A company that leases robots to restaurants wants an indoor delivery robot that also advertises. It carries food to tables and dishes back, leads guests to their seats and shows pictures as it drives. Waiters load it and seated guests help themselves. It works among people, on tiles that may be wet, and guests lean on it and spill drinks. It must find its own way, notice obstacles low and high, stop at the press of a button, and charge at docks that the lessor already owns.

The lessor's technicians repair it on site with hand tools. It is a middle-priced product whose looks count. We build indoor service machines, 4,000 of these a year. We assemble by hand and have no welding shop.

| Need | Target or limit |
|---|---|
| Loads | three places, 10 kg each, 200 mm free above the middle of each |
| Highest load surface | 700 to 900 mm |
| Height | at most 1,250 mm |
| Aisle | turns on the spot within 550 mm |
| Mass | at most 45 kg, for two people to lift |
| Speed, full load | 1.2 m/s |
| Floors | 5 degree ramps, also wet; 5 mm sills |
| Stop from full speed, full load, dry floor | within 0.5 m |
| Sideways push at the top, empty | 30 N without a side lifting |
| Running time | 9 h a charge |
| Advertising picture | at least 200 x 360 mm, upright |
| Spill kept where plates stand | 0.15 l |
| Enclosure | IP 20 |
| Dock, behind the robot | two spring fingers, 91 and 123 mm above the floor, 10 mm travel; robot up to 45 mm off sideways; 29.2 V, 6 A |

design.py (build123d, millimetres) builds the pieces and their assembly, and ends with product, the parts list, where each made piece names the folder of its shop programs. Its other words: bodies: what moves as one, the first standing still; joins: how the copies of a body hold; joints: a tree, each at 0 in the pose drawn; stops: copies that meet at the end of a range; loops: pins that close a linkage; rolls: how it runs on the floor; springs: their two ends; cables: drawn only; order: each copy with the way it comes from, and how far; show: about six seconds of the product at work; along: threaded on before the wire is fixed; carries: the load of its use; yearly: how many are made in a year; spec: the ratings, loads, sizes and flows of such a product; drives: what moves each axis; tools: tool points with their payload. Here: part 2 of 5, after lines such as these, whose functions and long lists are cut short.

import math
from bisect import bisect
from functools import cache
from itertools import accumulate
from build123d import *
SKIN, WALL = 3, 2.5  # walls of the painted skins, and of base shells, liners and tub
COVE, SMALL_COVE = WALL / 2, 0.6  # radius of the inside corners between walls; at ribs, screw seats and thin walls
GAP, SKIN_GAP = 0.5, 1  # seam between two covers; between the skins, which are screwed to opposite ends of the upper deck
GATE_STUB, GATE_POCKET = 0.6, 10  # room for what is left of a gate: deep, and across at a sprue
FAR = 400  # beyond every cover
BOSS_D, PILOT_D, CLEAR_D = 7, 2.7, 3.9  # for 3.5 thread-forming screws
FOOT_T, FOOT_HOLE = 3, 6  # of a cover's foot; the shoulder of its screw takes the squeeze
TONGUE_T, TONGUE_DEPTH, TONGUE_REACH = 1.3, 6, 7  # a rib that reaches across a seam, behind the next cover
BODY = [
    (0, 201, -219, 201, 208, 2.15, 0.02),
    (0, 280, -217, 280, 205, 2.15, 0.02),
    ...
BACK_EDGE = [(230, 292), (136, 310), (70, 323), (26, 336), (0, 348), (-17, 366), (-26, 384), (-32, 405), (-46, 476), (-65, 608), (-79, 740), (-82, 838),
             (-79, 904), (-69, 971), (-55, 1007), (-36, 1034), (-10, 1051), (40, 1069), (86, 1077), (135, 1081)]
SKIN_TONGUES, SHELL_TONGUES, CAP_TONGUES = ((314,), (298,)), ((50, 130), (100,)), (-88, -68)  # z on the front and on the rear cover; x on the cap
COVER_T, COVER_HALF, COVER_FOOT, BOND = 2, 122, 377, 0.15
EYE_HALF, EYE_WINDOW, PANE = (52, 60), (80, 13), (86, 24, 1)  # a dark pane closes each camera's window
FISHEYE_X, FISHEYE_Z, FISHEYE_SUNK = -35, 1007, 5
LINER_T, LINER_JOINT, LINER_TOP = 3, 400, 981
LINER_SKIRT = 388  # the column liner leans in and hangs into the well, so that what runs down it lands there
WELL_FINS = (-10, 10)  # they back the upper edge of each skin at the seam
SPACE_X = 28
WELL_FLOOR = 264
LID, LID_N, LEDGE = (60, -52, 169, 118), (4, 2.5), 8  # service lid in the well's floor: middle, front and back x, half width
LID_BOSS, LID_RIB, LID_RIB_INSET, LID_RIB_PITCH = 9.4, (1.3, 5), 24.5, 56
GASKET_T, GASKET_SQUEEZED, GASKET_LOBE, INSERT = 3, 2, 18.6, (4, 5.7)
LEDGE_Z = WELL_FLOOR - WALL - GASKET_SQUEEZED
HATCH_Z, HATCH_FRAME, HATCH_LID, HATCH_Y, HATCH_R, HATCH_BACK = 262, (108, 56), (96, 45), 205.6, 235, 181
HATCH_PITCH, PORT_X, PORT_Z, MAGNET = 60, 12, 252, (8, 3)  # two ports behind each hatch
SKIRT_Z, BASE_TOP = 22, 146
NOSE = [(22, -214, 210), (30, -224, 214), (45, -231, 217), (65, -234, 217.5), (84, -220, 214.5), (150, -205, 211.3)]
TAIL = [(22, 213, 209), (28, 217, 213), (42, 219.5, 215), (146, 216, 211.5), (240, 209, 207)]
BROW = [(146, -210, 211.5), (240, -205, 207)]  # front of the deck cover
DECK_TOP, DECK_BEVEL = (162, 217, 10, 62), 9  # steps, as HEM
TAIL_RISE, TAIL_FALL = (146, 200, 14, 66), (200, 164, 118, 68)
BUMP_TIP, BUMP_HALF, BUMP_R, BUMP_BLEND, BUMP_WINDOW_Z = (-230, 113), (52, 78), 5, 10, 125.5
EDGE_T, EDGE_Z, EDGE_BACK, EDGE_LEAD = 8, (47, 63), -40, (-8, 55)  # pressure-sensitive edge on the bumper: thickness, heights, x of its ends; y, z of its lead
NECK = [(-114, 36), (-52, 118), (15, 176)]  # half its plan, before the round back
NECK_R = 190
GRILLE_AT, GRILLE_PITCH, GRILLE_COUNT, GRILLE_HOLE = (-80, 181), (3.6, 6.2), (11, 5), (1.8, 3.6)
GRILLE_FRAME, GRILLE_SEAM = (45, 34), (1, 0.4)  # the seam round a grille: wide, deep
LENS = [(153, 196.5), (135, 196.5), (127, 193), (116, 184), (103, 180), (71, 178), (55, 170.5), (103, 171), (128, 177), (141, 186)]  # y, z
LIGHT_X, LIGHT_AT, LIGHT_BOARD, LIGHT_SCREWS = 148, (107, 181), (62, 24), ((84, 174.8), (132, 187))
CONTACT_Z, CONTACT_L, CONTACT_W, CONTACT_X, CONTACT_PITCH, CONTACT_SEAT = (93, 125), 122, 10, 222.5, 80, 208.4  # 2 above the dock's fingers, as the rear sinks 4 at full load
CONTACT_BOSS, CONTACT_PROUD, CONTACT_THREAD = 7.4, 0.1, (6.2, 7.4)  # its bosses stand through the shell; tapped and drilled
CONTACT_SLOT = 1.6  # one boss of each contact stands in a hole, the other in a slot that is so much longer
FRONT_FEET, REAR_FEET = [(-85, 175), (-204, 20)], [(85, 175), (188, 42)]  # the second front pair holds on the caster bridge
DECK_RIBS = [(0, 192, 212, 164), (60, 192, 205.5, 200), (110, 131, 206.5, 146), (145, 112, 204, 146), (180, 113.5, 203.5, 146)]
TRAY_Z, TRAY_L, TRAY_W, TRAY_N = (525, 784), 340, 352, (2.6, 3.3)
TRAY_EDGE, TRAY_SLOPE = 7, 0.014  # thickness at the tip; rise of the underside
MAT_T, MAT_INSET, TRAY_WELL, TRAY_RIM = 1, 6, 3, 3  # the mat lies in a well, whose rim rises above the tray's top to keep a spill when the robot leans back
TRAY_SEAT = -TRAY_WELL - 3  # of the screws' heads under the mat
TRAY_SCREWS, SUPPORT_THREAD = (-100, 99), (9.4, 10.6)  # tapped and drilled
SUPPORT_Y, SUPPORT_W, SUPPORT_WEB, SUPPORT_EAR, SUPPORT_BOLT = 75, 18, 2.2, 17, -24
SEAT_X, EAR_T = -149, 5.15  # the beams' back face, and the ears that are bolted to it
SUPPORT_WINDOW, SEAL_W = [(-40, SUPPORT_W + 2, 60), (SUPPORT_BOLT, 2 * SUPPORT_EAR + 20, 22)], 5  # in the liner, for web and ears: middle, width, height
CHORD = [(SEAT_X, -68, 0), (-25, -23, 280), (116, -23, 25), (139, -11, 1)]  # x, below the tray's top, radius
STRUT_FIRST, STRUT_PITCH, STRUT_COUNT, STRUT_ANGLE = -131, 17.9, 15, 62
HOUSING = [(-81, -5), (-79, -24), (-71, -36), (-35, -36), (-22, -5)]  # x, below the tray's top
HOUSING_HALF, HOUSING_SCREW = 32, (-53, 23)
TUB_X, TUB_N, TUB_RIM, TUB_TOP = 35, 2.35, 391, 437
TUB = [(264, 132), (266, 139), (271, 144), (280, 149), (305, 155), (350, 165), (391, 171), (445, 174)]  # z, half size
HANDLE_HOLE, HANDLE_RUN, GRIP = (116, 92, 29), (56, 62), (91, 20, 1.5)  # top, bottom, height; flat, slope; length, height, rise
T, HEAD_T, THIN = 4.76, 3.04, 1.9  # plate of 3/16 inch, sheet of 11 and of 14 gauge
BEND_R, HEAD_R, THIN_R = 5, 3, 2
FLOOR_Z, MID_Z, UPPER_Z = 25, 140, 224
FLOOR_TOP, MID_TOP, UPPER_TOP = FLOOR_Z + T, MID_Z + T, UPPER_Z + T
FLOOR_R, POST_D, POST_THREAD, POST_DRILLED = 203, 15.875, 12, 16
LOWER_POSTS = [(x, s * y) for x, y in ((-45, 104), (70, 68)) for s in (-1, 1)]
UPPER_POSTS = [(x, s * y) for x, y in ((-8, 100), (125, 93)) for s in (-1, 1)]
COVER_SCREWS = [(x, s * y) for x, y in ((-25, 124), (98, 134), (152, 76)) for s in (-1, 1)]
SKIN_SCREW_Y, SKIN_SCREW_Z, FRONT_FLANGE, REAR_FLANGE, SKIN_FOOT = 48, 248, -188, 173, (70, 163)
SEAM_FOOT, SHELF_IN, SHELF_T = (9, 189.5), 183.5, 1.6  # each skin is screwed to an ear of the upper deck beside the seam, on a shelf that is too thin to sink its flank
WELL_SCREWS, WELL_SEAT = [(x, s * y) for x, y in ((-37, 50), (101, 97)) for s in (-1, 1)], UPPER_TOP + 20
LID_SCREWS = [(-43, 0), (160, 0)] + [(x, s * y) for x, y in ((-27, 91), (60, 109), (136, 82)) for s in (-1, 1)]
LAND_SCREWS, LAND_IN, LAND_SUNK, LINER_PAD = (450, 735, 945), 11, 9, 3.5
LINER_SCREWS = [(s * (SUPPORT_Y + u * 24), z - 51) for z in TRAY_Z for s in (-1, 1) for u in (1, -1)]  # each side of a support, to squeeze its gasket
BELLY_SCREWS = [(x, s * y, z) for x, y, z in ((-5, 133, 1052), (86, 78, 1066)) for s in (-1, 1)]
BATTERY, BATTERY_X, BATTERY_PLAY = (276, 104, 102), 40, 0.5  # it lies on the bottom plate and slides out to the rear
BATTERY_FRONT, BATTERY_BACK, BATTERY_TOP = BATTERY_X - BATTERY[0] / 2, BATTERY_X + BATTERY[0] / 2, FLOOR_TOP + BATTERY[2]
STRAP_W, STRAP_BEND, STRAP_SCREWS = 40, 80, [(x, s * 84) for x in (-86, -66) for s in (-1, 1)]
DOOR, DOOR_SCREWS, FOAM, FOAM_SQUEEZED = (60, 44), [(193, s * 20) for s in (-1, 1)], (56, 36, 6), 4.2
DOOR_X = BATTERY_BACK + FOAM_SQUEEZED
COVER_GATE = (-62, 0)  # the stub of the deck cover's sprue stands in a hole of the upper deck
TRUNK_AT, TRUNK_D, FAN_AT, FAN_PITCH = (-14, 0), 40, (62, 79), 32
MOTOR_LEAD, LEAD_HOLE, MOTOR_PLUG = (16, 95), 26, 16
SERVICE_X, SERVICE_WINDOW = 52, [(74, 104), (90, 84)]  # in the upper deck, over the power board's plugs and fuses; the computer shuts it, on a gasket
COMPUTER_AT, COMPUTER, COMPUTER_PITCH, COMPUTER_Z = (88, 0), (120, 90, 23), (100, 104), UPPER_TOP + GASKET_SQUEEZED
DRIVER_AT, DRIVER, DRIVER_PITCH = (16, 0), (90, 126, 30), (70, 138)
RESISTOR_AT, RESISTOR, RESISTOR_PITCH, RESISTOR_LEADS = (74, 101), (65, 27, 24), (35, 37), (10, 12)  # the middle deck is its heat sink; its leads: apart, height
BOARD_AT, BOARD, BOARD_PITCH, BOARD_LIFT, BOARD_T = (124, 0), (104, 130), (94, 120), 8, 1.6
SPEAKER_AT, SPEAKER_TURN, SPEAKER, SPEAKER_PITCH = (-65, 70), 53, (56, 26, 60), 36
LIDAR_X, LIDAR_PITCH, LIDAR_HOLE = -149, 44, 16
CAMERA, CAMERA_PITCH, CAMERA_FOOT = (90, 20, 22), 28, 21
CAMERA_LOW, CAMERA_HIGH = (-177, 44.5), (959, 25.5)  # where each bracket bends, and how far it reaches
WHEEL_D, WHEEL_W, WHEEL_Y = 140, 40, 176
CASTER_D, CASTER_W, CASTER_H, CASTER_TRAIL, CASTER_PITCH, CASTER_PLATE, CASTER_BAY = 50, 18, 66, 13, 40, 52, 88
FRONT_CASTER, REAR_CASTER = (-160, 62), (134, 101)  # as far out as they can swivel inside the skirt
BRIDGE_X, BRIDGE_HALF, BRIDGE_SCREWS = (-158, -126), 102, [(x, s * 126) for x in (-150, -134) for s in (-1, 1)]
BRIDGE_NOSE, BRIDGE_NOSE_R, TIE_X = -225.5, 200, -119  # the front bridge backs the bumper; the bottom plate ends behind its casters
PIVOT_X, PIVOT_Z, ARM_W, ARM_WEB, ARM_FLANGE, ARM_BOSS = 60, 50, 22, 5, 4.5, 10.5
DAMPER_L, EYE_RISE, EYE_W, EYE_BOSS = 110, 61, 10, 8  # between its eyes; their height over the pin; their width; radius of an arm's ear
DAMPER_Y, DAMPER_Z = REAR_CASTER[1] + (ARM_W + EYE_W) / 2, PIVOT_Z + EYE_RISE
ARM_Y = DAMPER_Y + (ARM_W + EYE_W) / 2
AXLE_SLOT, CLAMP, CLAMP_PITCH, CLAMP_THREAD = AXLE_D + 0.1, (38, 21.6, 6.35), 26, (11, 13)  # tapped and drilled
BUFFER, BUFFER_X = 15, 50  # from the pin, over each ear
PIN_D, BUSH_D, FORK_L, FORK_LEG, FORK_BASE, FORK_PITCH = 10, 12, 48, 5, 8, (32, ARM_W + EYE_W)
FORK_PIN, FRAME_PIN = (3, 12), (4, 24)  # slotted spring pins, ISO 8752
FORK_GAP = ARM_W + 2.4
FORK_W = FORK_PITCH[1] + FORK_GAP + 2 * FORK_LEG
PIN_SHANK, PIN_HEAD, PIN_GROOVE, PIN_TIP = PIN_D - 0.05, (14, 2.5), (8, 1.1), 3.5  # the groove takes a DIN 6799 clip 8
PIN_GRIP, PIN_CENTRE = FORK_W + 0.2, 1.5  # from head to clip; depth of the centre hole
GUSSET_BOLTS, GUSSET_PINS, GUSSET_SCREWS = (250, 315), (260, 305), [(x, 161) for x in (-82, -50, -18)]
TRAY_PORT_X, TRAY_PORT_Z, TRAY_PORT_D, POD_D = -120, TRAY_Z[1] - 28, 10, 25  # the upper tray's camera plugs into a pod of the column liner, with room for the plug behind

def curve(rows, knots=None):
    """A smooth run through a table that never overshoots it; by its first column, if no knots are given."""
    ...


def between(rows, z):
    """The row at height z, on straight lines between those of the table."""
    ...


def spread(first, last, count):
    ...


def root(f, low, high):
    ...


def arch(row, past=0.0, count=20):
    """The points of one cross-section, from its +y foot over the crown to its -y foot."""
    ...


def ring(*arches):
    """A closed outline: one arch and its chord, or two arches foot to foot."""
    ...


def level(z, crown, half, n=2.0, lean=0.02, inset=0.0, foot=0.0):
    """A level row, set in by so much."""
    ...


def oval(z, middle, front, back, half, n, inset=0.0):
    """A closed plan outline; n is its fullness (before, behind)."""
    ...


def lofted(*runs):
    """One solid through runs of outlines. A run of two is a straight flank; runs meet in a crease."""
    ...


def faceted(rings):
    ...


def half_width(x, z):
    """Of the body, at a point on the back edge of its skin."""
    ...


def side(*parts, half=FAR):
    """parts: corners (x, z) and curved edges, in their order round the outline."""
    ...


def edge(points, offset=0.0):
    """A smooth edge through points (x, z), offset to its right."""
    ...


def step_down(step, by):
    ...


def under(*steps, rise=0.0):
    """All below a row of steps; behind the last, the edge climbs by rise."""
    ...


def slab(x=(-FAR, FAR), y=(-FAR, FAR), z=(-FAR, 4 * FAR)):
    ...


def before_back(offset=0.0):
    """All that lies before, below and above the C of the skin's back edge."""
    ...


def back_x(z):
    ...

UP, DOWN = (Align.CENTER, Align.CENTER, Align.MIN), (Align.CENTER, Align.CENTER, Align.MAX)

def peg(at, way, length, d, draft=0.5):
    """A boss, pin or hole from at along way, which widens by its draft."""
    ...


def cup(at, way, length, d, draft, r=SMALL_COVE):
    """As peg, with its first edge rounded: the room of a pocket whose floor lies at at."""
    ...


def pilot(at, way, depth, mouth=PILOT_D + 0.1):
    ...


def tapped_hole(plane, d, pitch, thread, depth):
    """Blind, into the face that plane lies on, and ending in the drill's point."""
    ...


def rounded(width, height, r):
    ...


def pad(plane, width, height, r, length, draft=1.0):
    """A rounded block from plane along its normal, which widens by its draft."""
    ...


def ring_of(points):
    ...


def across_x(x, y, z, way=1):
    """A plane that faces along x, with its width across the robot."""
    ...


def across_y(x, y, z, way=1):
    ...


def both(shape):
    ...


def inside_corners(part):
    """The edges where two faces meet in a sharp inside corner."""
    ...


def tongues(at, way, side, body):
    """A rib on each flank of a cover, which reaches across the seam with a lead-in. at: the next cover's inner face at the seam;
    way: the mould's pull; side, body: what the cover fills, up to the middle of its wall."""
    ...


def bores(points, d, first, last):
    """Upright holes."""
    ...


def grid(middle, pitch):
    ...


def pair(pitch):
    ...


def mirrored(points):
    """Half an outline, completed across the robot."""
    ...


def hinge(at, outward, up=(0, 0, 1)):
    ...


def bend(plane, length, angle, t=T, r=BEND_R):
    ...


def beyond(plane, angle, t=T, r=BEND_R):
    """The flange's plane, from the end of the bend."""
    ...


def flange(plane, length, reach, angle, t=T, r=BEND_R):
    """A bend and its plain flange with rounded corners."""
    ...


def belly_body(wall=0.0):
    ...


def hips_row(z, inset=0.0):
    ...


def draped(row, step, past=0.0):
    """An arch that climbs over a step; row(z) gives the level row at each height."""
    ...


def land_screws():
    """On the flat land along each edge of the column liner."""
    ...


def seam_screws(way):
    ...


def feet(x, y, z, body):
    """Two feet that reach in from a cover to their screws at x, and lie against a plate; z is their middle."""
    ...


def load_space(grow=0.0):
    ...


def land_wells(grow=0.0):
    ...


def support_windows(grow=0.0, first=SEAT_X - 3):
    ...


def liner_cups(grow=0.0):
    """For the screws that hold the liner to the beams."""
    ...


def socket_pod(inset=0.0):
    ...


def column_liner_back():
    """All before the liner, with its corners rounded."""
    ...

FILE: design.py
def make_column_liner():
    outline = [Vector(-FAR / 2, half_width(back_x(z), z), z) for z in spread(LINER_JOINT + GAP / 2, LINER_TOP - GAP / 2, 16)]
    front_view = Wire([Edge.make_spline(outline), Edge.make_spline([Vector(p.X, -p.Y, p.Z) for p in outline]),
                       *(Edge.make_line(p, (p.X, -p.Y, p.Z)) for p in (outline[0], outline[-1]))])
    skirt = load_space(WALL) & slab(z=(LINER_SKIRT, LINER_JOINT + 2))
    with BuildPart() as liner:
        add(Solid.extrude(Face(front_view), (FAR / 2, 0, 0)))
        add(column_liner_back(), mode=Mode.SUBTRACT)
        add(skirt)
        add(before_back(LINER_T), mode=Mode.INTERSECT)
        add(load_space(), mode=Mode.SUBTRACT)
        add([socket_pod(), *(peg(p - Vector(LAND_SUNK, 0, 0), (1, 0, 0), LAND_SUNK + 1.8, 11.6, 1) for p in land_screws())])
        add([socket_pod(WALL), *land_wells(), *liner_cups(), *support_windows()], mode=Mode.SUBTRACT)
        fillet(inside_corners(liner.part).filter_by(lambda e: abs((e @ 0.5).Y) < POD_D and abs((e @ 0.5).Z - TRAY_PORT_Z) < POD_D), COVE)
        add([peg(p, (-1, 0, 0), LAND_SUNK + 1, CLEAR_D, 0) for p in land_screws()] + [peg((SEAT_X, y, z), (1, 0, 0), 4, 4.5, 0) for y, z in LINER_SCREWS], mode=Mode.SUBTRACT)
        add(peg((TRAY_PORT_X, 0, TRAY_PORT_Z), (-1, 0, 0), 4, TRAY_PORT_D + 0.2, 0), mode=Mode.SUBTRACT)
    return liner.part


@cache
def well(grow=0.0):
    rows = [(WELL_FLOOR, -104, 174, 139), (266, -111, 181, 146), (271, -116, 186, 151), (285, -121, 190, 156),
            (305, -125, 194, 161), (330, -131, 200, 167.5), (355, -137, 205, 173), (380, -142, 209, 177.5), (405, -146, 212, 180.5)]
    sink = [grow, 0.85 * grow, 0.5 * grow] + [0.2 * grow] * 6
    out = [0.2 * grow, 0.55 * grow, 0.85 * grow] + [grow] * 6
    rings = [oval(z - dz, SPACE_X, front, back, half, (2.6, 2.3), -dr) for (z, front, back, half), dz, dr in zip(rows, sink, out)]
    return lofted(rings[:4], rings[3:])


def well_seats(grow=0.0):
    """For the screws that hold the liner down, inside the gasket."""
    return [(peg if grow else cup)((x, y, WELL_SEAT + WALL - grow), (0, 0, 1), LEDGE_Z - WELL_SEAT + grow - 2, 9.6 + 2 * grow, 1.5) for x, y in WELL_SCREWS]


def lid_block(inset, first, last):
    """The service lid's outline between two heights; it narrows downward."""
    return lofted([oval(z, *LID, LID_N, inset + (WELL_FLOOR - z) * 0.035) for z in (first, last)])


def well_room(lip=0.0):
    ledge = lid_block(lip - WALL - GAP, LEDGE_Z - WALL + lip, WELL_FLOOR)
    bosses = [peg((x, y, LEDGE_Z - INSERT[1] - 3.2 + lip), (0, 0, 1), 8, 2 * (INSERT[0] - lip), 1) for x, y in LID_SCREWS]  # blind, so that nothing runs down a screw
    return (before_back(lip) - well(WALL - lip)).cut(*well_seats(WALL - lip), ledge, *bosses)


def well_fins(x):
    """They hang from the land, with a lead-in to the skin's edge."""
    line = edge(BACK_EDGE)
    z = (line @ root(lambda t: (line @ t).X - x, 0, 0.4)).Z
    y = hips_row(z, SKIN + 0.7)[4]
    corners = [(y, z + 4), (y - 0.2, z - 8), (y - 2, z - 14), (y - 40, z - 40), (y - 40, z + 4)]
    blade = pad(Plane((x, y - 20, z - 40)), TONGUE_T, 50, 0.3, 50, 0.55)
    fin = blade & Solid.extrude(Face(ring_of([(x - 3, *c) for c in corners])), (6, 0, 0))
    return both((fin & before_back(LINER_T / 2)) - well(WALL / 2))


def make_well_liner():
    waist = [ring(arch(level(z, BODY[1][2], hips_row(z)[4], BODY[2][5])), arch(hips_row(z))) for z in (WELL_SEAT - 5, LINER_JOINT - GAP / 2)]
    with BuildPart() as liner:
        add(lofted(waist))
        add(before_back(LINER_T), mode=Mode.INTERSECT)
        add(well_room(), mode=Mode.SUBTRACT)
        add(well(), mode=Mode.SUBTRACT)
        fillet(inside_corners(liner.part), COVE)
        add([fin for x in WELL_FINS for fin in well_fins(x)])
        lobes = [peg((x, y, LEDGE_Z + 1), (0, 0, -1), 22, d, 2) for points, d in ((LID_SCREWS, GASKET_LOBE + 1), (WELL_SCREWS, 16.5)) for x, y in points]
        recess = lid_block(-GAP, LEDGE_Z, WELL_FLOOR + 1)
        add([recess.fillet(SMALL_COVE, recess.edges().sort_by(Axis.Z)[:1]), lid_block(LEDGE, LEDGE_Z - WALL - 1, LEDGE_Z + 0.5).cut(*lobes), *well_seats()], mode=Mode.SUBTRACT)
        add(bores(WELL_SCREWS, 4.5, WELL_SEAT - 1, LEDGE_Z) + bores(LID_SCREWS, INSERT[0], LEDGE_Z - INSERT[1] - 1.2, LEDGE_Z), mode=Mode.SUBTRACT)
    return liner.part


def make_well_gasket():
    """At its free thickness. It runs round the inside of each of the lid's screws."""
    outline = lambda inset: Face(oval(0, *LID, LID_N, inset))
    with BuildPart() as gasket:
        with BuildSketch():
            add(outline(0))
            add(outline(LEDGE - GAP), mode=Mode.SUBTRACT)
            with Locations(LID_SCREWS):
                Circle(GASKET_LOBE / 2 - 0.6)
                Circle(LID_BOSS / 2 + 0.3, mode=Mode.SUBTRACT)
            add(outline(0), mode=Mode.INTERSECT)
        extrude(amount=GASKET_T)
    return gasket.part


def make_well_lid():
    """Under the tub: it seals the well, and opens the way to the computer, the plugs and the fuses."""
    (width, height), under_side = LID_RIB, WELL_FLOOR - WALL
    foot, middle = under_side - height, LID[0]
    rib = lambda x, y, way: pad(Plane((x, y, foot), way, (0, 0, 1)), FAR, width, 0.3, height + 1, 1)
    ribs = [r for u in (-LID_RIB_PITCH, 0, LID_RIB_PITCH) for r in (rib(middle, u, (1, 0, 0)), rib(middle + u, 0, (0, 1, 0)))]
    bays = lofted([oval(z, *LID, LID_N, LID_RIB_INSET + inset) for z, inset in ((foot - 1, width - 0.3), (under_side, width - 0.1))])
    with BuildPart() as lid:
        add(lid_block(0, under_side, WELL_FLOOR))
        add(lid_block(LID_RIB_INSET - 0.6, foot, under_side))
        add(bays.cut(*ribs, peg((middle, 0, foot), (0, 0, 1), height, 4, 2)), mode=Mode.SUBTRACT)
        add([peg((x, y, LEDGE_Z), (0, 0, 1), GASKET_SQUEEZED, LID_BOSS, 1) for x, y in LID_SCREWS])  # they land on the inserts and set the squeeze
        add([peg((x, y, under_side), (0, 0, 1), WALL, 6.2, 1) for x, y in LID_SCREWS] + bores(LID_SCREWS, 3.4, LEDGE_Z, under_side), mode=Mode.SUBTRACT)
        add(peg((TUB_X, 0, WELL_FLOOR - GATE_STUB), (0, 0, 1), 1, GATE_POCKET, 30), mode=Mode.SUBTRACT)  # for the stub of the tub's sprue
    return lid.part


def belly_wells(grow=0.0):
    return [cup((x, y, z + grow), (0, 0, -1), 40, 8.4 + 2 * grow, 1) for x, y, z in BELLY_SCREWS]


def fisheye_pod(inset=0.0):
    return pad(Plane((FISHEYE_X, 0, FISHEYE_Z + inset), (0, 1, 0), (0, 0, 1)), 42 - 2 * inset, 27 - 2 * inset, 8 - inset, 14 + inset, 3)


def fisheye_pocket(x, z, grow=0.0):
    return cup((x, 0, z + FISHEYE_SUNK + grow), (0, 0, -1), 25, 18.5 + 2 * grow, 2, 1)


def head_liner_room(lip=0.0):
    wall = WALL - lip
    return (belly_body(wall) + fisheye_pod(wall)).cut(*belly_wells(wall), fisheye_pocket(FISHEYE_X, FISHEYE_Z, wall))


def make_head_liner():
    with BuildPart() as liner:
        add(belly_body())
        add(slab(z=(LINER_TOP + GAP / 2, 1200)) - before_back(), mode=Mode.INTERSECT)
        add(fisheye_pod())
        add(head_liner_room(), mode=Mode.SUBTRACT)
        fillet(inside_corners(liner.part).filter_by(lambda e: (e @ 0.5).Z < FISHEYE_Z + FISHEYE_SUNK or abs((e @ 0.5).Y) > 30), COVE)
        add([*belly_wells(), fisheye_pocket(FISHEYE_X, FISHEYE_Z)], mode=Mode.SUBTRACT)
        add([peg((x, y, z - 1), (0, 0, 1), 5, CLEAR_D, 0) for x, y, z in BELLY_SCREWS], mode=Mode.SUBTRACT)
        add(peg((FISHEYE_X, 0, FISHEYE_Z), (0, 0, 1), 10, 12.3, 0), mode=Mode.SUBTRACT)
    return liner.part


# ======== Hatches. Their frame of reference: z outward from the robot's middle, y up ========
def hatch_surface(inset=0.0):
    return Solid.make_cylinder(HATCH_R - inset, 100, Plane((0, -50, HATCH_Y - HATCH_R + 1.8), (1, 0, 0), (0, 1, -0.036)))


def hatch_block(size, bottom, inset=0.0):
    """A rounded oblong that is size across at the skin, and narrows inward."""
    return lofted([oval(z, 0, -size[0] / 2, size[0] / 2, size[1] / 2, (4, 4), inset + (HATCH_Y - z) * 0.026) for z in (bottom, HATCH_Y + 5)])


def make_hatch_frame():
    with BuildPart() as frame:
        add(hatch_block(HATCH_FRAME, HATCH_BACK + 15) - hatch_surface(SKIN))
        add(hatch_block(HATCH_LID, HATCH_BACK, -WALL - 0.8))
        add(hatch_surface(), mode=Mode.INTERSECT)
        add(hatch_block(HATCH_LID, HATCH_BACK + WALL, -0.8), mode=Mode.SUBTRACT)
        fillet(inside_corners(frame.part), COVE)
        with Locations((0, 0, HATCH_BACK + WALL)):
            with GridLocations(HATCH_PITCH, 0, 2, 1):
                Hole(2.25, 4)
            with Locations([(u * PORT_X, PORT_Z - HATCH_Z) for u in (-1, 1)]):
                Hole(8.1, 4)
    return frame.part


def finger_notch(grow=0.0):
    return pad(Plane((0, -HATCH_LID[1] / 2, HATCH_Y - 2.5 - grow)), 28 + 2 * grow, 13 + 2 * grow, 6 + grow, 8, 8)


def make_hatch():
    seat = HATCH_BACK + WALL + 2.2  # on the heads of the frame's screws
    with BuildPart() as lid:
        add(hatch_surface() - (hatch_surface(WALL) - finger_notch(1.8)))
        add(finger_notch(), mode=Mode.SUBTRACT)
        for x in (-HATCH_PITCH / 2, HATCH_PITCH / 2):  # sleeves for the magnets
            add(peg((x, 0, seat), (0, 0, 1), 25, 11.5) & hatch_surface(1))
            add(peg((x, 0, seat), (0, 0, 1), 25, 6.8, -1) & hatch_surface(WALL), mode=Mode.SUBTRACT)
        fillet(inside_corners(lid.part), COVE)
        add(hatch_block(HATCH_LID, HATCH_BACK), mode=Mode.INTERSECT)
        add([peg((x, 0, seat), (0, 0, 1), MAGNET[1], MAGNET[0] + 0.1, 0) for _, x in pair(HATCH_PITCH)], mode=Mode.SUBTRACT)
    return lid.part


# ======== The base's shells ========
def shell_body(rows, inset=0.0, past=4.0):
    return faceted([ring(arch(level(*r, inset=inset), past)) for r in rows])


def camera_bump(inset=0.0):
    x, z = BUMP_TIP[0] + 1.25 * inset, BUMP_TIP[1] - 0.15 * inset
    profile = side((x, z), (x + 46, z + 46), (x + 46, z - 45), (x + 24, z - 45))
    plan = [ring_of([(u, s * (w - inset), v) for s, v in ((1, 60), (-1, 60), (-1, 170), (1, 170))]) for u, w in ((x - 1, BUMP_HALF[0]), (x + 47, BUMP_HALF[1]))]
    bump = (profile & lofted(plan)).solid()
    return bump.fillet(BUMP_R - inset, bump.edges().filter_by(lambda e: e.bounding_box().min.X < x + 0.1))


def nose_body():
    """The bumper, and above it the flank into which the camera's bump blends."""
    flank, bump = shell_body([between(NOSE[-2:], z) for z in (62, 180)]), camera_bump()
    upper = (flank + bump).solid()
    upper = upper.fillet(BUMP_BLEND, [e for e in upper.edges() if max(s.shell().distance_to(e @ 0.5) for s in (flank, bump)) < 0.001])
    return shell_body([*NOSE[:-2], between(NOSE[-3:-1], 100)], past=5) + upper


def bumper_ends(lip=0.0):
    """The bumper runs out in a slope before the seam."""
    corners = [(-26 - lip, 218), (-5 - lip, 214.7 - lip), (10, 214.7 - lip), (10, 240), (-26 - lip, 240)]
    return both(Solid.extrude(Face(ring_of([(x, y, 30) for x, y in corners])), (0, 0, 54)))


def nose_room(lip=0.0):
    rows = [(z + dz, crown, min(half, 215.5)) for (z, crown, half), dz in zip(NOSE, (-2, 1, 0, -1, -1, 2))]
    return shell_body(rows, WALL + 0.3 - lip, 6) + (camera_bump(WALL - lip) & slab(z=(NOSE[-2][0] - 1, FAR)))


def shell_screws(pairs, levels=(FLOOR_Z, FLOOR_Z)):
    """With the underside of the plate that each goes into."""
    return [(x, s * y, z) for (x, y), z in zip(pairs, levels) for s in (-1, 1)]


FRONT_SCREWS, REAR_SCREWS = shell_screws(FRONT_FEET, (FLOOR_Z, CASTER_H)), shell_screws(REAR_FEET)


def shell_feet(screws, rows):
    body = shell_body([(SKIRT_Z - 2, *rows[0][1:]), *rows[1:]], 1)
    return [foot for x, y, z in screws if y > 0 for foot in feet(x, y, z - FOOT_T / 2 - 0.02, body)]


def foot_holes(screws):
    return [peg((x, y, z + 1), (0, 0, -1), FOOT_T + 2, FOOT_HOLE, 0) for x, y, z in screws]


def front_shell_moulding():
    with BuildPart() as shell:
        add(nose_body())
        add(slab(x=(-FAR, -GAP / 2), z=(0, BASE_TOP - GAP)), mode=Mode.INTERSECT)
        add(nose_room(), mode=Mode.SUBTRACT)
        add(bumper_ends(), mode=Mode.SUBTRACT)
        add(peg((NOSE[3][1] - 6, *EDGE_LEAD), (1, 0, 0), 20, 4, 0), mode=Mode.SUBTRACT)  # for the lead of the bumper's edge
        add(pad(across_x(BUMP_TIP[0] + 25, 0, BUMP_WINDOW_Z, -1), *EYE_WINDOW, 6, 25, 0), mode=Mode.SUBTRACT)
        add(shell_feet(FRONT_SCREWS, NOSE))
        for z in SHELL_TONGUES[0]:
            add(tongues((0, between(TAIL, z)[2] - WALL, z), (-1, 0, 0), slab(x=(-FAR, -GAP / 2)), nose_room(1)))
    return shell.part


def make_front_shell():
    with BuildPart() as shell:
        add(front_shell_moulding())
        add(foot_holes(FRONT_SCREWS), mode=Mode.SUBTRACT)
    return shell.part


def make_bumper_edge():
    """It is bonded along the bumper's foremost band."""
    with BuildPart() as strip:
        add(shell_body(NOSE[2:4], -BOND - EDGE_T, 5))
        add(slab(x=(-FAR, EDGE_BACK), z=EDGE_Z), mode=Mode.INTERSECT)
        add(shell_body(NOSE[2:4], -BOND, 5), mode=Mode.SUBTRACT)
    return strip.part


def tail_room(lip=0.0):
    return shell_body([(TAIL[0][0] - 2, *TAIL[0][1:]), *TAIL[1:]], WALL - lip, 6)


def contact_pad(z, grow, first, last):
    """A raised bed for a dock contact."""
    return pad(across_x(last, 0, z, -1), CONTACT_L + 2 * grow, CONTACT_W + 2 * grow, CONTACT_W / 2 + grow, last - first, 6)


def contact_seats(d, length, draft, first=0.0):
    """For each contact's bosses: a round seat on the left, and an oblong one on the right."""
    x, y = CONTACT_SEAT + CONTACT_PROUD + first, CONTACT_PITCH / 2
    return [seat for z in CONTACT_Z for seat in (peg((x, -y, z), (1, 0, 0), length, d, draft), pad(across_x(x, y, z), d + CONTACT_SLOT, d, d / 2, length, draft))]


def rear_shell_moulding():
    bed = Solid.make_cylinder(CONTACT_X - 3, 200)
    with BuildPart() as shell:
        add(shell_body(TAIL))
        add([contact_pad(z, 3, 200, CONTACT_X) & bed for z in CONTACT_Z])
        add(slab(x=(GAP / 2, FAR)) & under(step_down(TAIL_RISE, GAP), step_down(TAIL_FALL, GAP)), mode=Mode.INTERSECT)
        add(tail_room(), mode=Mode.SUBTRACT)
        add(contact_seats(13, 6, 0.5))
        add(contact_seats(CONTACT_BOSS + 0.5, 15, 2), mode=Mode.SUBTRACT)
        add(shell_feet(REAR_SCREWS, TAIL))
        for z in SHELL_TONGUES[1]:
            add(tongues((0, between(NOSE, z)[2] - WALL - 0.3, z), (1, 0, 0), slab(x=(GAP / 2, FAR)), tail_room(1)))
    return shell.part


def make_rear_shell():
    with BuildPart() as shell:
        add(rear_shell_moulding())
        add(foot_holes(REAR_SCREWS), mode=Mode.SUBTRACT)
    return shell.part


def contact_forging():
    with BuildPart() as contact:
        add(pad(across_x(CONTACT_X + 1, 0, 0, -1), CONTACT_L - 2, CONTACT_W - 1.6, 4.2, 16, 3))
        Cylinder(CONTACT_X, 20, mode=Mode.INTERSECT)
        Cylinder(CONTACT_X - 3, 20, mode=Mode.SUBTRACT)
        for y in (-CONTACT_PITCH / 2, CONTACT_PITCH / 2):
            add(peg((CONTACT_SEAT, y, 0), (1, 0, 0), 8.6, CONTACT_BOSS, 2))
    return contact.part


def make_dock_contact():
    with BuildPart() as contact:
        add(contact_forging())
        add([tapped_hole(across_x(CONTACT_SEAT, s * CONTACT_PITCH / 2, 0, -1), 4, 0.7, *CONTACT_THREAD) for s in (-1, 1)], mode=Mode.SUBTRACT)
    return contact.part


def deck_ring(z, inset):
    """z: a height, or a step that the outline climbs."""
    rows = [lambda z, rows=rows: level(*between(rows, z), inset=inset) for rows in (BROW, TAIL[-2:])]
    return ring(*(draped(row, z if isinstance(z, tuple) else (z, z, 0, 1)) for row in rows))


@cache
def deck_skirt(inset=0.0):
    return lofted([deck_ring(z, inset) for z in (140, 240)])


def neck(inset, top):
    back = math.sqrt(NECK_R**2 - (NECK[-1][1] + 4) ** 2), NECK[-1][1] + 4
    with BuildSketch(Plane.XY.offset(DECK_TOP[0] - 10)) as plan:
        with BuildLine():
            Polyline(back, *NECK[::-1], *((x, -y) for x, y in NECK), (back[0], -back[1]))
            ThreePointArc((back[0], -back[1]), (NECK_R, 0), back)
        make_face()
        fillet(plan.vertices(), 30)
        if inset:
            offset(amount=-inset)
    return Solid.extrude_taper(plan.sketch.face(), (0, 0, top - DECK_TOP[0] + 10), 2)


def deck_plinth(inset=0.0, r=0.0):
    """Skirt, bevel and top; r: the radius of the knee between skirt and bevel."""
    reach = DECK_BEVEL + 2
    knee = step_down(DECK_TOP, DECK_BEVEL + 0.4 * inset)
    turns = spread(0, math.pi / 4, 2) if r else [0]
    knees = [deck_ring(step_down(knee, r * (math.tan(math.pi / 8) - math.sin(a))), inset + r * (1 - math.cos(a))) for a in turns]
    crest = deck_ring(step_down(knee, -reach), inset + reach)
    runs = [deck_ring(140, inset), knees[0]], *([knees] if r else []), [knees[-1], crest], [crest, deck_ring(240, inset + reach)]
    return (lofted(*runs) & under(step_down(DECK_TOP, inset))).solid()


@cache
def deck_body(inset=0.0):
    return deck_plinth(inset) + neck(inset, UPPER_Z - inset)


def deck_room():
    plinth, shaft, top = deck_plinth(WALL, WALL), neck(WALL, UPPER_Z - WALL), under(step_down(DECK_TOP, WALL)).shell()
    crease = [e for e in plinth.edges() if top.distance_to(e @ 0.5) < 0.01 and e.geom_type != GeomType.LINE]
    return plinth.fillet(WALL, crease) + shaft.fillet(COVE, shaft.faces().sort_by(Axis.Z)[-1].edges())


def lens_prism(grow, hand=1, draft=0.0):
    first, length = 132, 80
    outline = Face(ring_of([(first, hand * y, z) for y, z in LENS]))
    outline = Face(outline.fillet_2d(1, outline.vertices()).outer_wire().offset_2d(grow))
    if not draft:
        return Solid.extrude(outline, (length, 0, 0))
    return Solid.extrude_taper(outline if outline.normal_at().X > 0 else -outline, (length, 0, 0), draft)


def grille_holes():
    holes = [Face.make_rect(*GRILLE_HOLE).moved(p) for p in GridLocations(*GRILLE_PITCH, *GRILLE_COUNT).local_locations]
    return [Solid.extrude(across_y(GRILLE_AT[0], -FAR / 2, GRILLE_AT[1]) * h, (0, FAR, 0)) for h in holes]


def grille_seams():
    width, depth = GRILLE_SEAM
    frame = rounded(*GRILLE_FRAME, 2) - rounded(GRILLE_FRAME[0] - 2 * width, GRILLE_FRAME[1] - 2 * width, 2 - width)
    return Solid.extrude(across_y(GRILLE_AT[0], -FAR / 2, GRILLE_AT[1]) * frame.face(), (0, FAR, 0)) - neck(depth, UPPER_Z)


def deck_rib(bearing, first, shell, z):
    """A rib that lands on the edge of a base shell, with a tongue that stands behind it."""
    way = Vector(1, 0, 0).rotate(Axis.Z, bearing)
    blade = pad(Plane(way * (first + 60) + Vector(0, 0, z - 9), way, (0, 0, 1)), 120, 1.3, 0.3, 70, 0.55)
    corners = [(shell - 12, z + 1), (shell - 10, z - 8), (shell - 2.5, z - 8), (shell - 0.3, z - 2), (shell - 0.2, z + 1)]
    across = way.cross(Vector(0, 0, 3))
    tongue = Solid.extrude(Face(ring_of([way * r + Vector(0, 0, h) - across for r, h in corners])), across * 2)
    return [blade & deck_body(WALL / 2) & slab(z=(z + 0.1, FAR)), blade & tongue]


def make_deck_cover():
    with BuildPart() as cover:
        add(deck_body())
        fillet(inside_corners(cover.part), COVE)
        add(deck_room(), mode=Mode.SUBTRACT)
        add(under(TAIL_RISE, TAIL_FALL), mode=Mode.SUBTRACT)
        add([part for bearing, *sizes in DECK_RIBS for turn in {bearing, -bearing % 360} for part in deck_rib(turn, *sizes)])
        add([pad(Plane((57, 0, UPPER_Z - 5)), *size, 14, 10, 0) for size in ((158, 224), (202, 124))], mode=Mode.SUBTRACT)  # for posts, cables and a hand
        add([peg((x, y, UPPER_Z - 1), (0, 0, -1), 11, BOSS_D + 0.2, -0.5) for x, y in COVER_SCREWS])
        add([peg((x, y, UPPER_Z - 14), (0, 0, 1), 15, PILOT_D + 0.4, -0.5) for x, y in COVER_SCREWS], mode=Mode.SUBTRACT)
        add(bores(mirrored([SKIN_FOOT]), 7, UPPER_Z - 6, UPPER_Z + 1), mode=Mode.SUBTRACT)  # for the tips of two screws
        add([lens_prism(0.2, hand) for hand in (-1, 1)], mode=Mode.SUBTRACT)
        add(grille_holes(), mode=Mode.SUBTRACT)
        add(grille_seams(), mode=Mode.SUBTRACT)
    return cover.part


def make_lens(hand):
    seats = [(LIGHT_X, hand * y, z) for y, z in LIGHT_SCREWS]
    with BuildPart() as lens:
        add(lens_prism(0.15, hand, 0.6) & deck_skirt())
        add(lens_prism(2.6, hand, 0.6) & deck_skirt(WALL + BOND))  # its flange is bonded inside the skirt
        add(deck_skirt(WALL + 1.5), mode=Mode.SUBTRACT)
        add([peg(p, (1, 0, 0), 60, 5.2) & deck_skirt(WALL + 0.8) for p in seats])
        add([peg(Vector(p) - Vector(1, 0, 0), (1, 0, 0), 11, 2.3, -0.5) for p in seats], mode=Mode.SUBTRACT)
    return lens.part


# ======== Trays and tub. A tray's top is z = 0, and its rim stands above that ========
def tray_outline(z, inset=0.0):
    return oval(z, SPACE_X, SPACE_X - TRAY_L / 2, SPACE_X + TRAY_L / 2, TRAY_W / 2, TRAY_N, inset)


def tray_under(x):
    return -TRAY_EDGE - TRAY_SLOPE * (SPACE_X + TRAY_L / 2 - x)


def below_tray(lift=0.0):
    return side((-FAR, tray_under(-FAR) + lift), (FAR, tray_under(FAR) + lift), (FAR, -100), (-FAR, -100))


def tray_screws():
    return [(x, s * SUPPORT_Y) for x in TRAY_SCREWS for s in (-1, 1)], [(HOUSING_SCREW[0], s * HOUSING_SCREW[1]) for s in (-1, 1)]


def tray_room(lip=0.0):
    return lofted([tray_outline(-15, WALL - 0.3 - lip), tray_outline(-TRAY_WELL - WALL + lip, WALL + 0.3 - lip)])

def make_tray():
    to_supports, to_housing = tray_screws()
    rib = lambda at, length, turn: pad(Plane((*at, -14), (math.cos(turn), math.sin(turn), 0), (0, 0, 1)), length, 1.5, 0.3, 11, 1)
    ribs = [rib((SPACE_X, y), TRAY_L + 9, 0) for y in (-128, -SUPPORT_Y, 0, SUPPORT_Y, 128)] + [rib((x, 0), TRAY_W + 9, math.pi / 2) for x in (-76, -20, 38, 76, 140)]
    with BuildPart() as tray:
        add(lofted([tray_outline(-14, -0.3), tray_outline(TRAY_RIM, 0.4)]))
        add(tray_room().cut(*ribs, *(peg((*p, -14), (0, 0, 1), 11, 11.6, 1) for p in to_supports + to_housing)), mode=Mode.SUBTRACT)
        add(below_tray(), mode=Mode.SUBTRACT)
        add(lofted([tray_outline(-TRAY_WELL, 4.5), tray_outline(TRAY_RIM + 1, 2)]), mode=Mode.SUBTRACT)
        add([peg((*p, TRAY_SEAT), (0, 0, 1), 4, 8.2, 1) for p in to_supports + to_housing], mode=Mode.SUBTRACT)
        add(bores(to_supports, 4.5, -15, 0) + bores(to_housing, CLEAR_D, -15, 0), mode=Mode.SUBTRACT)
        for z, r in ((-TRAY_WELL, COVE), (-TRAY_WELL - WALL, SMALL_COVE)):  # above and under the floor
            fillet(inside_corners(tray.part).filter_by(lambda e: abs((e @ 0.5).Z - z) < 0.01), r)
    return tray.part


def make_tray_mat():
    with BuildPart() as mat:
        extrude(Face(tray_outline(0, MAT_INSET)), MAT_T, dir=(0, 0, 1))
    return mat.part


def support_bolt_holes():
    return [peg((SEAT_X, s * SUPPORT_EAR, SUPPORT_BOLT), (1, 0, 0), 8, 5.8, -1.5) for s in (-1, 1)]


def support_casting():
    root_x, rail = SEAT_X - 0.04, SUPPORT_WEB + 0.3
    with BuildSketch(Plane.XZ) as outline:
        Polygon((root_x, CHORD[0][1]), *(c[:2] for c in CHORD[1:]), (CHORD[-1][0], tray_under(CHORD[-1][0])), (root_x, tray_under(root_x)), align=None)
        for x, z, r in CHORD[1:]:
            fillet(outline.vertices().sort_by_distance((x, z, 0))[0], r)
    with BuildSketch(Plane.XZ) as cells:
        add(outline.sketch_local)
        offset(amount=-rail + 0.2, kind=Kind.INTERSECTION)
        with Locations([(STRUT_FIRST + k * STRUT_PITCH, -10) for k in range(STRUT_COUNT)]):
            Rectangle(160, SUPPORT_WEB, rotation=STRUT_ANGLE, mode=Mode.SUBTRACT)
        with Locations((root_x, -40)):
            Rectangle(11, 80, mode=Mode.SUBTRACT)
        with Locations([(x, tray_under(x)) for x in TRAY_SCREWS]):  # nubs for the tray's screws
            RectangleRounded(7, 11, 1.5, mode=Mode.SUBTRACT)
    holes = [Face(f.outer_wire().offset_2d(-0.6, Kind.INTERSECTION).offset_2d(0.6)) for f in cells.sketch.faces() if f.area > 25]
    with BuildPart() as support:
        add(Solid.extrude_taper(outline.sketch.face(), (0, -SUPPORT_W / 2, 0), 1))
        add([Solid.extrude_taper(f, (0, -SUPPORT_W / 2 - 1, 0), -1.5) for f in holes], mode=Mode.SUBTRACT)
        add(pad(across_y(SEAT_X + 2, -SUPPORT_EAR - 9, SUPPORT_BOLT), 2 * (EAR_T - 2), 20, 1, SUPPORT_EAR + 9, 0.6))  # ear
        mirror(about=Plane.XZ)
        add(slab(x=(-FAR, SEAT_X)), mode=Mode.SUBTRACT)
        add(support_bolt_holes(), mode=Mode.SUBTRACT)
    return support.part


def make_tray_support():
    with BuildPart() as support:
        add(support_casting())
        blind, through = TRAY_SCREWS
        add([tapped_hole(Plane((blind, 0, tray_under(blind) + 0.1)), 4, 0.7, *SUPPORT_THREAD), *bores([(through, 0)], 4, CHORD[2][1] - 1, 0)], mode=Mode.SUBTRACT)
    return support.part


def housing_body(inset=0.0):
    profile = Face(ring_of([(x, -60, z) for x, z in HOUSING]))
    if inset:
        profile = Face(ring_of([(x + inset * k, -60, z + inset * m) for (x, z), k, m in zip(HOUSING, (1, 1, 0.55, -0.65, -1.1), (0.1, 0.3, 1, 1, 0.1))]))
    plan = pad(Plane((HOUSING_SCREW[0], 0, -40)), 90, 2 * (HOUSING_HALF - inset), 2, 45, 1.5)
    return Solid.extrude(profile, (0, 120, 0)) & plan


def housing_room(lip=0.0):
    return housing_body(2 - lip) - fisheye_pocket(HOUSING_SCREW[0], HOUSING[2][1], WALL - lip)


def lead_notch(grow=0.0):
    return pad(Plane((HOUSING[0][0], 0, -18 - grow)), 10 + 2 * grow, 6 + 2 * grow, 1, 12, 2)


def make_camera_housing():
    seats = [(*p, tray_under(p[0])) for p in tray_screws()[1]]
    with BuildPart() as housing:
        add(housing_body() - housing_room())
        add([peg((x, y, -8), (0, 0, -1), -9 - HOUSING[2][1], BOSS_D) for x, y, _ in seats])
        fillet(inside_corners(housing.part), COVE)
        add(below_tray(), mode=Mode.INTERSECT)
        add([pilot(p, (0, 0, -1), 22) for p in seats], mode=Mode.SUBTRACT)
        add([fisheye_pocket(HOUSING_SCREW[0], HOUSING[2][1]), *bores([(HOUSING_SCREW[0], 0)], 12.3, -40, -25)], mode=Mode.SUBTRACT)
        add(lead_notch(), mode=Mode.SUBTRACT)
    return housing.part


@cache
def tub_body(inset=0.0):
    run = curve(TUB[3:])
    rows = [(z + inset * k, half - inset * m) for (z, half), k, m in zip(TUB, (1, 0.85, 0.5), (0.2, 0.55, 0.85))]
    rows += [(z + 0.2 * inset, run(z)[1] - inset) for z in spread(TUB[3][0], TUB[-1][0], 7)]
    rings = [oval(z, TUB_X, TUB_X - half, TUB_X + half, half, (TUB_N, TUB_N)) for z, half in rows]
    return lofted(rings[:4], rings[3:])


def below_tub_rim(drop=0.0):
    flat, slope = HANDLE_RUN
    low, high = TUB_RIM - drop, TUB_TOP - drop
    grip = slab(x=(TUB_X - GRIP[0] / 2, TUB_X + GRIP[0] / 2), z=(low, high + GRIP[2]))
    return under((low, high, TUB_X - flat - slope, slope), (high, low, TUB_X + flat, slope)) + grip


def make_tub():
    top, bottom, height = HANDLE_HOLE
    z = TUB_RIM + 1
    hole = Face(ring_of([(TUB_X + u / 2, -FAR, v) for u, v in ((-bottom - 10, z), (bottom + 10, z), (top + 4, z + height), (-top - 4, z + height))]))
    hole = hole.fillet_2d(16, hole.vertices().group_by(Axis.Z)[0])
    hole = hole.fillet_2d(5, hole.vertices().group_by(Axis.Z)[-1])
    grip = slab(x=(TUB_X - GRIP[0] / 2, TUB_X + GRIP[0] / 2), z=(TUB_TOP + GRIP[2] - GRIP[1], TUB[-1][0] - 2))
    with BuildPart() as tub:
        add(tub_body())
        add(Solid.extrude(hole, (0, 2 * FAR, 0)), mode=Mode.SUBTRACT)
        add(tub_body(-GRIP[2]) & grip)
        add(below_tub_rim(), mode=Mode.INTERSECT)
        add(tub_body(WALL), mode=Mode.SUBTRACT)
    return tub.part


# ======== Chassis ========
def speaker_place(hand):
    return Location((SPEAKER_AT[0], hand * SPEAKER_AT[1], MID_TOP), (0, 0, SPEAKER_TURN if hand > 0 else 180 - SPEAKER_TURN))


def speaker_screws():
    return [tuple((speaker_place(hand) * Location((u * SPEAKER_PITCH / 2, 0))).position)[:2] for hand in (-1, 1) for u in (-1, 1)]


FORKS = mirrored([(PIVOT_X, -DAMPER_Y)])
FORK_SCREWS = [p for fork in FORKS for p in grid(fork, FORK_PITCH)]
FORK_PINS = [(x, y + u * FORK_PITCH[1] / 2) for x, y in FORKS for u in (-1, 1)]
CASTERS = [(x, s * y) for x, y in (FRONT_CASTER, REAR_CASTER) for s in (-1, 1)]
BUFFERS = mirrored([(PIVOT_X - BUFFER_X, -ARM_Y)]) + mirrored([(PIVOT_X + BUFFER_X, -REAR_CASTER[1])])


def foot_notches(screws):
    """Beyond its screw a shell's foot thickens."""
    return [(x + math.copysign(27, x), y) for x, y, _ in screws]


def make_bottom_plate():
    screws = [p for p in FRONT_SCREWS + REAR_SCREWS if p[2] == FLOOR_Z]
    with BuildPart() as plate:
        with BuildSketch(Plane.XY.offset(FLOOR_Z)):
            Circle(FLOOR_R)
            with Locations((TIE_X - 60, 0)):  # caster bays
                RectangleRounded(120, 2 * BRIDGE_HALF + 6, 6, mode=Mode.SUBTRACT)
            for x, y in CASTERS[2:]:
                SlotCenterPoint((1.5 * x, 1.5 * y), (x, y), CASTER_BAY, mode=Mode.SUBTRACT)
            with GridLocations(0, 2 * WHEEL_Y + 34, 1, 2):  # wheel arches
                RectangleRounded(WHEEL_D - 4, WHEEL_W + 40, 6, mode=Mode.SUBTRACT)
            with GridLocations(0, 2 * ARM_Y + ARM_W, 1, 2):  # a wheel is changed from below, with its axle and clamp
                RectangleRounded(CLAMP[0] + 10, 60, 6, mode=Mode.SUBTRACT)
            with Locations((BATTERY_X, 0)):  # the battery lies on the frame round these
                with GridLocations(BATTERY[0] / 3 - 4, 0, 3, 1):
                    RectangleRounded(BATTERY[0] / 3 - 22, BATTERY[1] - 28, 8, mode=Mode.SUBTRACT)
            with Locations(foot_notches(screws)):
                RectangleRounded(40, 20, 2, mode=Mode.SUBTRACT)
        extrude(amount=T)
        for points, d in ((LOWER_POSTS + FORK_SCREWS, 6.6), (BRIDGE_SCREWS, 5.5), (FORK_PINS, FORK_PIN[0]), (STRAP_SCREWS + DOOR_SCREWS + [p[:2] for p in screws], 4)):
            add(bores(points, d, FLOOR_Z, FLOOR_TOP), mode=Mode.SUBTRACT)
    return plate.part


def make_battery_door():
    """It shuts the battery in from behind, and presses it forward with its foam pad."""
    heel = DOOR_X + THIN + THIN_R
    with BuildPart() as door:
        with BuildSketch(Plane.XY.offset(FLOOR_TOP)) as foot:
            with Locations((heel, 0)):
                Rectangle(14, DOOR[0], align=(Align.MIN, Align.CENTER))
            fillet(foot.vertices().group_by(Axis.X)[-1], 3)
        extrude(amount=THIN)
        add(flange(hinge((heel, 0, FLOOR_TOP), (-1, 0, 0)), *DOOR, 90, THIN, THIN_R))
        add(bores(DOOR_SCREWS, 4.5, FLOOR_TOP, FLOOR_TOP + THIN), mode=Mode.SUBTRACT)
    return door.part


def hat_side(corner, length, leg, reach, t=T, r=BEND_R, angle=90):
    """One side of a hat section: down from the hinge plane at its corner, and outward again."""
    wall = beyond(corner, -angle, t, r)
    web = Solid.extrude(wall * Face.make_rect(length, leg).moved(Location((0, leg / 2))), wall.z_dir * t)
    return [bend(corner, length, -angle, t, r), web, *flange(wall.shift_origin(wall.from_local_coords((0, leg))), length, reach, angle, t, r)]


def caster_screws(casters):
    return [p for c in casters for p in grid(c, (CASTER_PITCH,) * 2)]


def make_caster_bridge():
    first, last = BRIDGE_X
    screws = [p for p in FRONT_SCREWS if p[2] == CASTER_H]
    with BuildPart() as bridge:
        with BuildSketch(Plane.XY.offset(CASTER_H)):
            with Locations((last, 0)):
                Rectangle(last - BRIDGE_NOSE + 1, 2 * BRIDGE_HALF, align=(Align.MAX, Align.CENTER))
            with Locations((BRIDGE_NOSE + BRIDGE_NOSE_R, 0)):
                Circle(BRIDGE_NOSE_R, mode=Mode.INTERSECT)
            with Locations(foot_notches(screws)):
                RectangleRounded(40, 20, 2, mode=Mode.SUBTRACT)
        extrude(amount=T)
        for s in (-1, 1):
            add(hat_side(hinge(((first + last) / 2, s * BRIDGE_HALF, CASTER_H), (0, s, 0)), last - first, CASTER_H - FLOOR_TOP - 2 * BEND_R - T, 19))
        add(bores(caster_screws(CASTERS[:2]), 5, CASTER_H, CASTER_H + T), mode=Mode.SUBTRACT)
        add(bores(mirrored([(CAMERA_LOW[0] + CAMERA_FOOT, CAMERA_PITCH / 2)]) + [p[:2] for p in screws], 4, CASTER_H, CASTER_H + T), mode=Mode.SUBTRACT)
        add(bores(BRIDGE_SCREWS, 5, FLOOR_TOP, FLOOR_TOP + T), mode=Mode.SUBTRACT)
    return bridge.part


def make_battery_strap():
    """The battery's front slides in under it, up to the tab."""
    top, half, front = BATTERY_TOP + BATTERY_PLAY, BATTERY[1] / 2 + BATTERY_PLAY - THIN_R, BATTERY_FRONT + THIN_R
    slope = math.radians(STRAP_BEND)  # its legs splay, so that the punch has room between them
    leg = (top - FLOOR_TOP - (2 * THIN_R + THIN) * (1 - math.cos(slope))) / math.sin(slope)
    with BuildPart() as strap:
        with BuildSketch(Plane((front + STRAP_W / 2, 0, top))):
            Rectangle(STRAP_W, 2 * half)
        extrude(amount=THIN)
        for s in (-1, 1):
            add(hat_side(hinge((front + STRAP_W / 2, s * half, top), (0, s, 0)), STRAP_W, leg, 19, THIN, THIN_R, STRAP_BEND))
        add(flange(hinge((front, 0, top), (-1, 0, 0)), BATTERY[1] / 2, 16, -90, THIN, THIN_R))
        add(bores(STRAP_SCREWS, 4.5, FLOOR_TOP, FLOOR_TOP + THIN), mode=Mode.SUBTRACT)
    return strap.part


def make_post(length):
    with BuildPart() as post:
        Cylinder(POST_D / 2, length, align=UP)
        chamfer(post.edges().filter_by(GeomType.CIRCLE), 0.5)
        for plane in (Plane.XY.offset(length), Plane((0, 0, 0), z_dir=(0, 0, -1))):
            add(tapped_hole(plane, 6, 1, POST_THREAD, POST_DRILLED), mode=Mode.SUBTRACT)
    return post.part


def make_middle_deck():
    half = ARM_Y + 10  # over the swing arms' buffers
    with BuildPart() as deck:
        with BuildSketch(Plane.XY.offset(MID_Z)) as plan:
            Polygon(*mirrored([(-100, -50), (-62, -116), (-5, -half), (30, -half), (146, -120), (184, -68)]), align=None)
            fillet(plan.vertices(), 10)
            with Locations(mirrored([MOTOR_LEAD])):
                Circle(LEAD_HOLE / 2, mode=Mode.SUBTRACT)
        extrude(amount=T)
        for points, d in ((LOWER_POSTS + UPPER_POSTS, 6.6), (speaker_screws(), 4.5), (BUFFERS + grid(DRIVER_AT, DRIVER_PITCH) + grid(RESISTOR_AT, RESISTOR_PITCH), 4),
                          (grid(BOARD_AT, BOARD_PITCH), 3)):
            add(bores(points, d, MID_Z, MID_TOP), mode=Mode.SUBTRACT)
    return deck.part


def make_upper_deck():
    fold = BEND_R + T
    front, rear, flank = FRONT_FLANGE + fold, REAR_FLANGE - fold, HATCH_BACK - fold
    with BuildPart() as deck:
        with BuildSketch(Plane.XY.offset(UPPER_Z)) as plan:
            notch = SKIN_FOOT[0] + 7  # for the rear skin's feet
            Polygon(*mirrored([(front, -95), (-149, -146), (-98, -flank), (notch, -flank), (notch, 10 - SKIN_FOOT[1]), (128, -138), (rear, -84)]), align=None)
            fillet(plan.vertices(), 4)
            RectangleRounded(2 * (SEAM_FOOT[0] + 7), 2 * (SEAM_FOOT[1] + 7), 4)  # ears for the skins' shelves
            with Locations((SERVICE_X, 0)):
                for size in SERVICE_WINDOW:
                    RectangleRounded(*size, 8, align=(Align.MIN, Align.CENTER), mode=Mode.SUBTRACT)
        extrude(amount=T)
        for way, x in ((-1, front), (1, rear)):  # the skins are screwed to these
            add(flange(hinge((x, 0, UPPER_Z), (way, 0, 0)), 2 * SKIN_SCREW_Y + 22, SKIN_SCREW_Z + 8 - UPPER_TOP - BEND_R, 90))
            add([peg((x + way * BEND_R, s * SKIN_SCREW_Y, SKIN_SCREW_Z), (way, 0, 0), T, CLEAR_D, 0) for s in (-1, 1)], mode=Mode.SUBTRACT)
        for u, s in grid((0, 0), (2, 2)):  # and the hatch frames to these, each side of their ports
            add(flange(hinge((u * (HATCH_PITCH / 2 + 3), s * flank, UPPER_Z), (0, s, 0)), 18, HATCH_Z + 8 - UPPER_TOP - BEND_R, 90))
            add(peg((u * HATCH_PITCH / 2, s * HATCH_BACK, HATCH_Z), (0, -s, 0), T, 4, 0), mode=Mode.SUBTRACT)
        for points, d in ((UPPER_POSTS, 6.6), (COVER_SCREWS, CLEAR_D), (mirrored(GUSSET_SCREWS), 5), (grid((LIDAR_X, 0), (LIDAR_PITCH,) * 2), 4.5),
                          (WELL_SCREWS + mirrored([SKIN_FOOT]) + seam_screws(-1) + seam_screws(1) + grid(COMPUTER_AT, COMPUTER_PITCH), 4),
                          ([(LIDAR_X, 0)], LIDAR_HOLE), ([TRUNK_AT], TRUNK_D + 4), ([COVER_GATE], GATE_POCKET), ([FAN_AT], 34), (grid(FAN_AT, (FAN_PITCH,) * 2), 3)):
            add(bores(points, d, UPPER_Z, UPPER_TOP), mode=Mode.SUBTRACT)
    return deck.part


def make_deck_gasket():
    """At its free thickness, round the service window."""
    with BuildPart() as gasket:
        with BuildSketch():
            for grow, mode in ((SEAL_W, Mode.ADD), (0, Mode.SUBTRACT)):
                with Locations((-grow, 0)):
                    for length, width in SERVICE_WINDOW:
                        RectangleRounded(length + 2 * grow, width + 2 * grow, 8 + grow, align=(Align.MIN, Align.CENTER), mode=mode)
        extrude(amount=GASKET_T)
    return gasket.part


def camera_seat(reach):
    """Where a depth camera lies on its bracket."""
    slope = beyond(Plane.XY, 45, HEAD_T, HEAD_R)
    return Plane(slope.from_local_coords((0, reach + CAMERA[2] / 2, HEAD_T + CAMERA[1] / 2)), -slope.x_dir, slope.y_dir).location


def make_camera_bracket(reach):
    width, slope = CAMERA_PITCH + 14, beyond(Plane.XY, 45, HEAD_T, HEAD_R)
    with BuildPart() as bracket:
        with BuildSketch() as foot:
            Rectangle(width, CAMERA_FOOT + 7, align=(Align.CENTER, Align.MAX))
            fillet(foot.vertices().group_by(Axis.Y)[0], 3)
        extrude(amount=HEAD_T)
        add(flange(Plane.XY, width, reach + 6, 45, HEAD_T, HEAD_R))
        for u in (-CAMERA_PITCH / 2, CAMERA_PITCH / 2):
            add([peg((u, -CAMERA_FOOT, 0), (0, 0, 1), HEAD_T, 4.5, 0), peg(slope.from_local_coords((u, reach)), slope.z_dir, HEAD_T, 3.4, 0)], mode=Mode.SUBTRACT)
    return bracket.part


# ======== Suspension ========
def make_pivot_fork():
    with BuildPart() as fork:
        with BuildSketch(Plane.YZ):
            Polygon(*fork_section(), align=None)
        extrude(amount=FORK_L / 2, both=True)
        add(peg((0, -FAR / 2, PIVOT_Z - FLOOR_TOP), (0, 1, 0), FAR, PIN_D, 0), mode=Mode.SUBTRACT)
        for points, d in ((grid((0, 0), FORK_PITCH), 6), (pair(FORK_PITCH[1]), FORK_PIN[0])):  # four screws hold it down, two pins set the wheel's direction
            add(bores(points, d, 0, FORK_BASE), mode=Mode.SUBTRACT)
    return fork.part


def fork_section():
    """Three legs, with an arm in each gap."""
    top, outer = PIVOT_Z - FLOOR_TOP + 13, FORK_W / 2
    near, far = (FORK_PITCH[1] - FORK_GAP) / 2, outer - FORK_LEG
    right = [(outer - 0.6, 0), (outer, 0.6), (outer, top - 0.6), (outer - 0.6, top), (far + 1, top), (far, top - 1), (far, FORK_BASE + 1.5), (far - 1.5, FORK_BASE),
             (near + 1.5, FORK_BASE), (near, FORK_BASE + 1.5), (near, top - 1), (near - 1, top)]
    return [*right, *((-y, z) for y, z in right[::-1])]


def make_pivot_pin():
    with BuildPart() as pin:
        Cylinder(PIN_SHANK / 2, PIN_GRIP + PIN_TIP, align=DOWN)
        Cylinder(PIN_HEAD[0] / 2, PIN_HEAD[1], align=UP)
        chamfer(pin.edges().group_by(Axis.Z)[0], 0.8)
        chamfer(pin.edges().group_by(Axis.Z)[-1], 0.5)
        with BuildSketch(Plane.XY.offset(-PIN_GRIP)):
            Circle(PIN_D)
            Circle(PIN_GROOVE[0] / 2, mode=Mode.SUBTRACT)
        extrude(amount=-PIN_GROOVE[1], mode=Mode.SUBTRACT)
        with Locations((0, 0, -PIN_GRIP - PIN_TIP)):
            Cone(PIN_CENTRE, 0, PIN_CENTRE, align=UP, mode=Mode.SUBTRACT)
    return pin.part


def arm_half(way, sole, toe, seat):
    """Half of an arm that reaches toward way, about its pivot: a web between flanges, with the bosses for pin and damper.
    sole: height of its underside; toe: how far that reaches, and the height there; seat: middle and size of the block that stays solid."""
    ear, top = DAMPER_L / 2, EYE_RISE + EYE_BOSS
    corners = [(-ARM_BOSS, -ARM_BOSS, 9), (5, -ARM_BOSS, 8), (36, sole, 4), (toe[0], sole, 1.5), (*toe, 6), (ear + EYE_BOSS, 48, 16), (ear + EYE_BOSS, top, EYE_BOSS - 0.1),
               (ear - EYE_BOSS, top, EYE_BOSS - 0.1), (ear - EYE_BOSS, 40, 12), (-ARM_BOSS, 7, 9)]
    with BuildSketch(Plane.XZ) as outline:
        Polygon(*((way * x, z) for x, z, _ in corners[::way]), align=None)
        for x, z, r in corners:
            fillet(outline.vertices().sort_by_distance((way * x, z, 0))[0], r)
    with BuildSketch(Plane.XZ.offset(ARM_WEB / 2)) as pockets:
        add(outline.sketch_local)
        offset(amount=-ARM_FLANGE)
        Circle(ARM_BOSS, mode=Mode.SUBTRACT)
        with Locations((way * ear, EYE_RISE)):
            Circle(EYE_BOSS - 1, mode=Mode.SUBTRACT)
        with Locations(seat[0]):
            Rectangle(*seat[1], mode=Mode.SUBTRACT)
        with Locations((way * (ear - EYE_BOSS - ARM_FLANGE / 2), sole)):  # a rib under the ear
            Rectangle(ARM_FLANGE, EYE_RISE, mode=Mode.SUBTRACT)
    with BuildPart() as half:
        add(Solid.extrude_taper(outline.sketch.face(), (0, -ARM_W / 2, 0), 1.5))
        for floor in pockets.sketch.faces():
            add(Solid.extrude_taper(Face(floor.outer_wire().offset_2d(-1.2, Kind.INTERSECTION).offset_2d(1.2)), (0, -ARM_W / 2, 0), -3), mode=Mode.SUBTRACT)
        add([peg((0, 0, 0), (0, -1, 0), ARM_W, BUSH_D - 1.6, 2), peg((way * ear, 0, EYE_RISE), (0, -1, 0), ARM_W, 4, 2)], mode=Mode.SUBTRACT)
    return half.part


def arm_bores(way):
    """Reamed for the bushes, and tapped for the damper's screw."""
    return [peg((0, -20, 0), (0, 1, 0), 40, BUSH_D, 0), peg((way * DAMPER_L / 2, -20, EYE_RISE), (0, 1, 0), 40, 6, 0)]
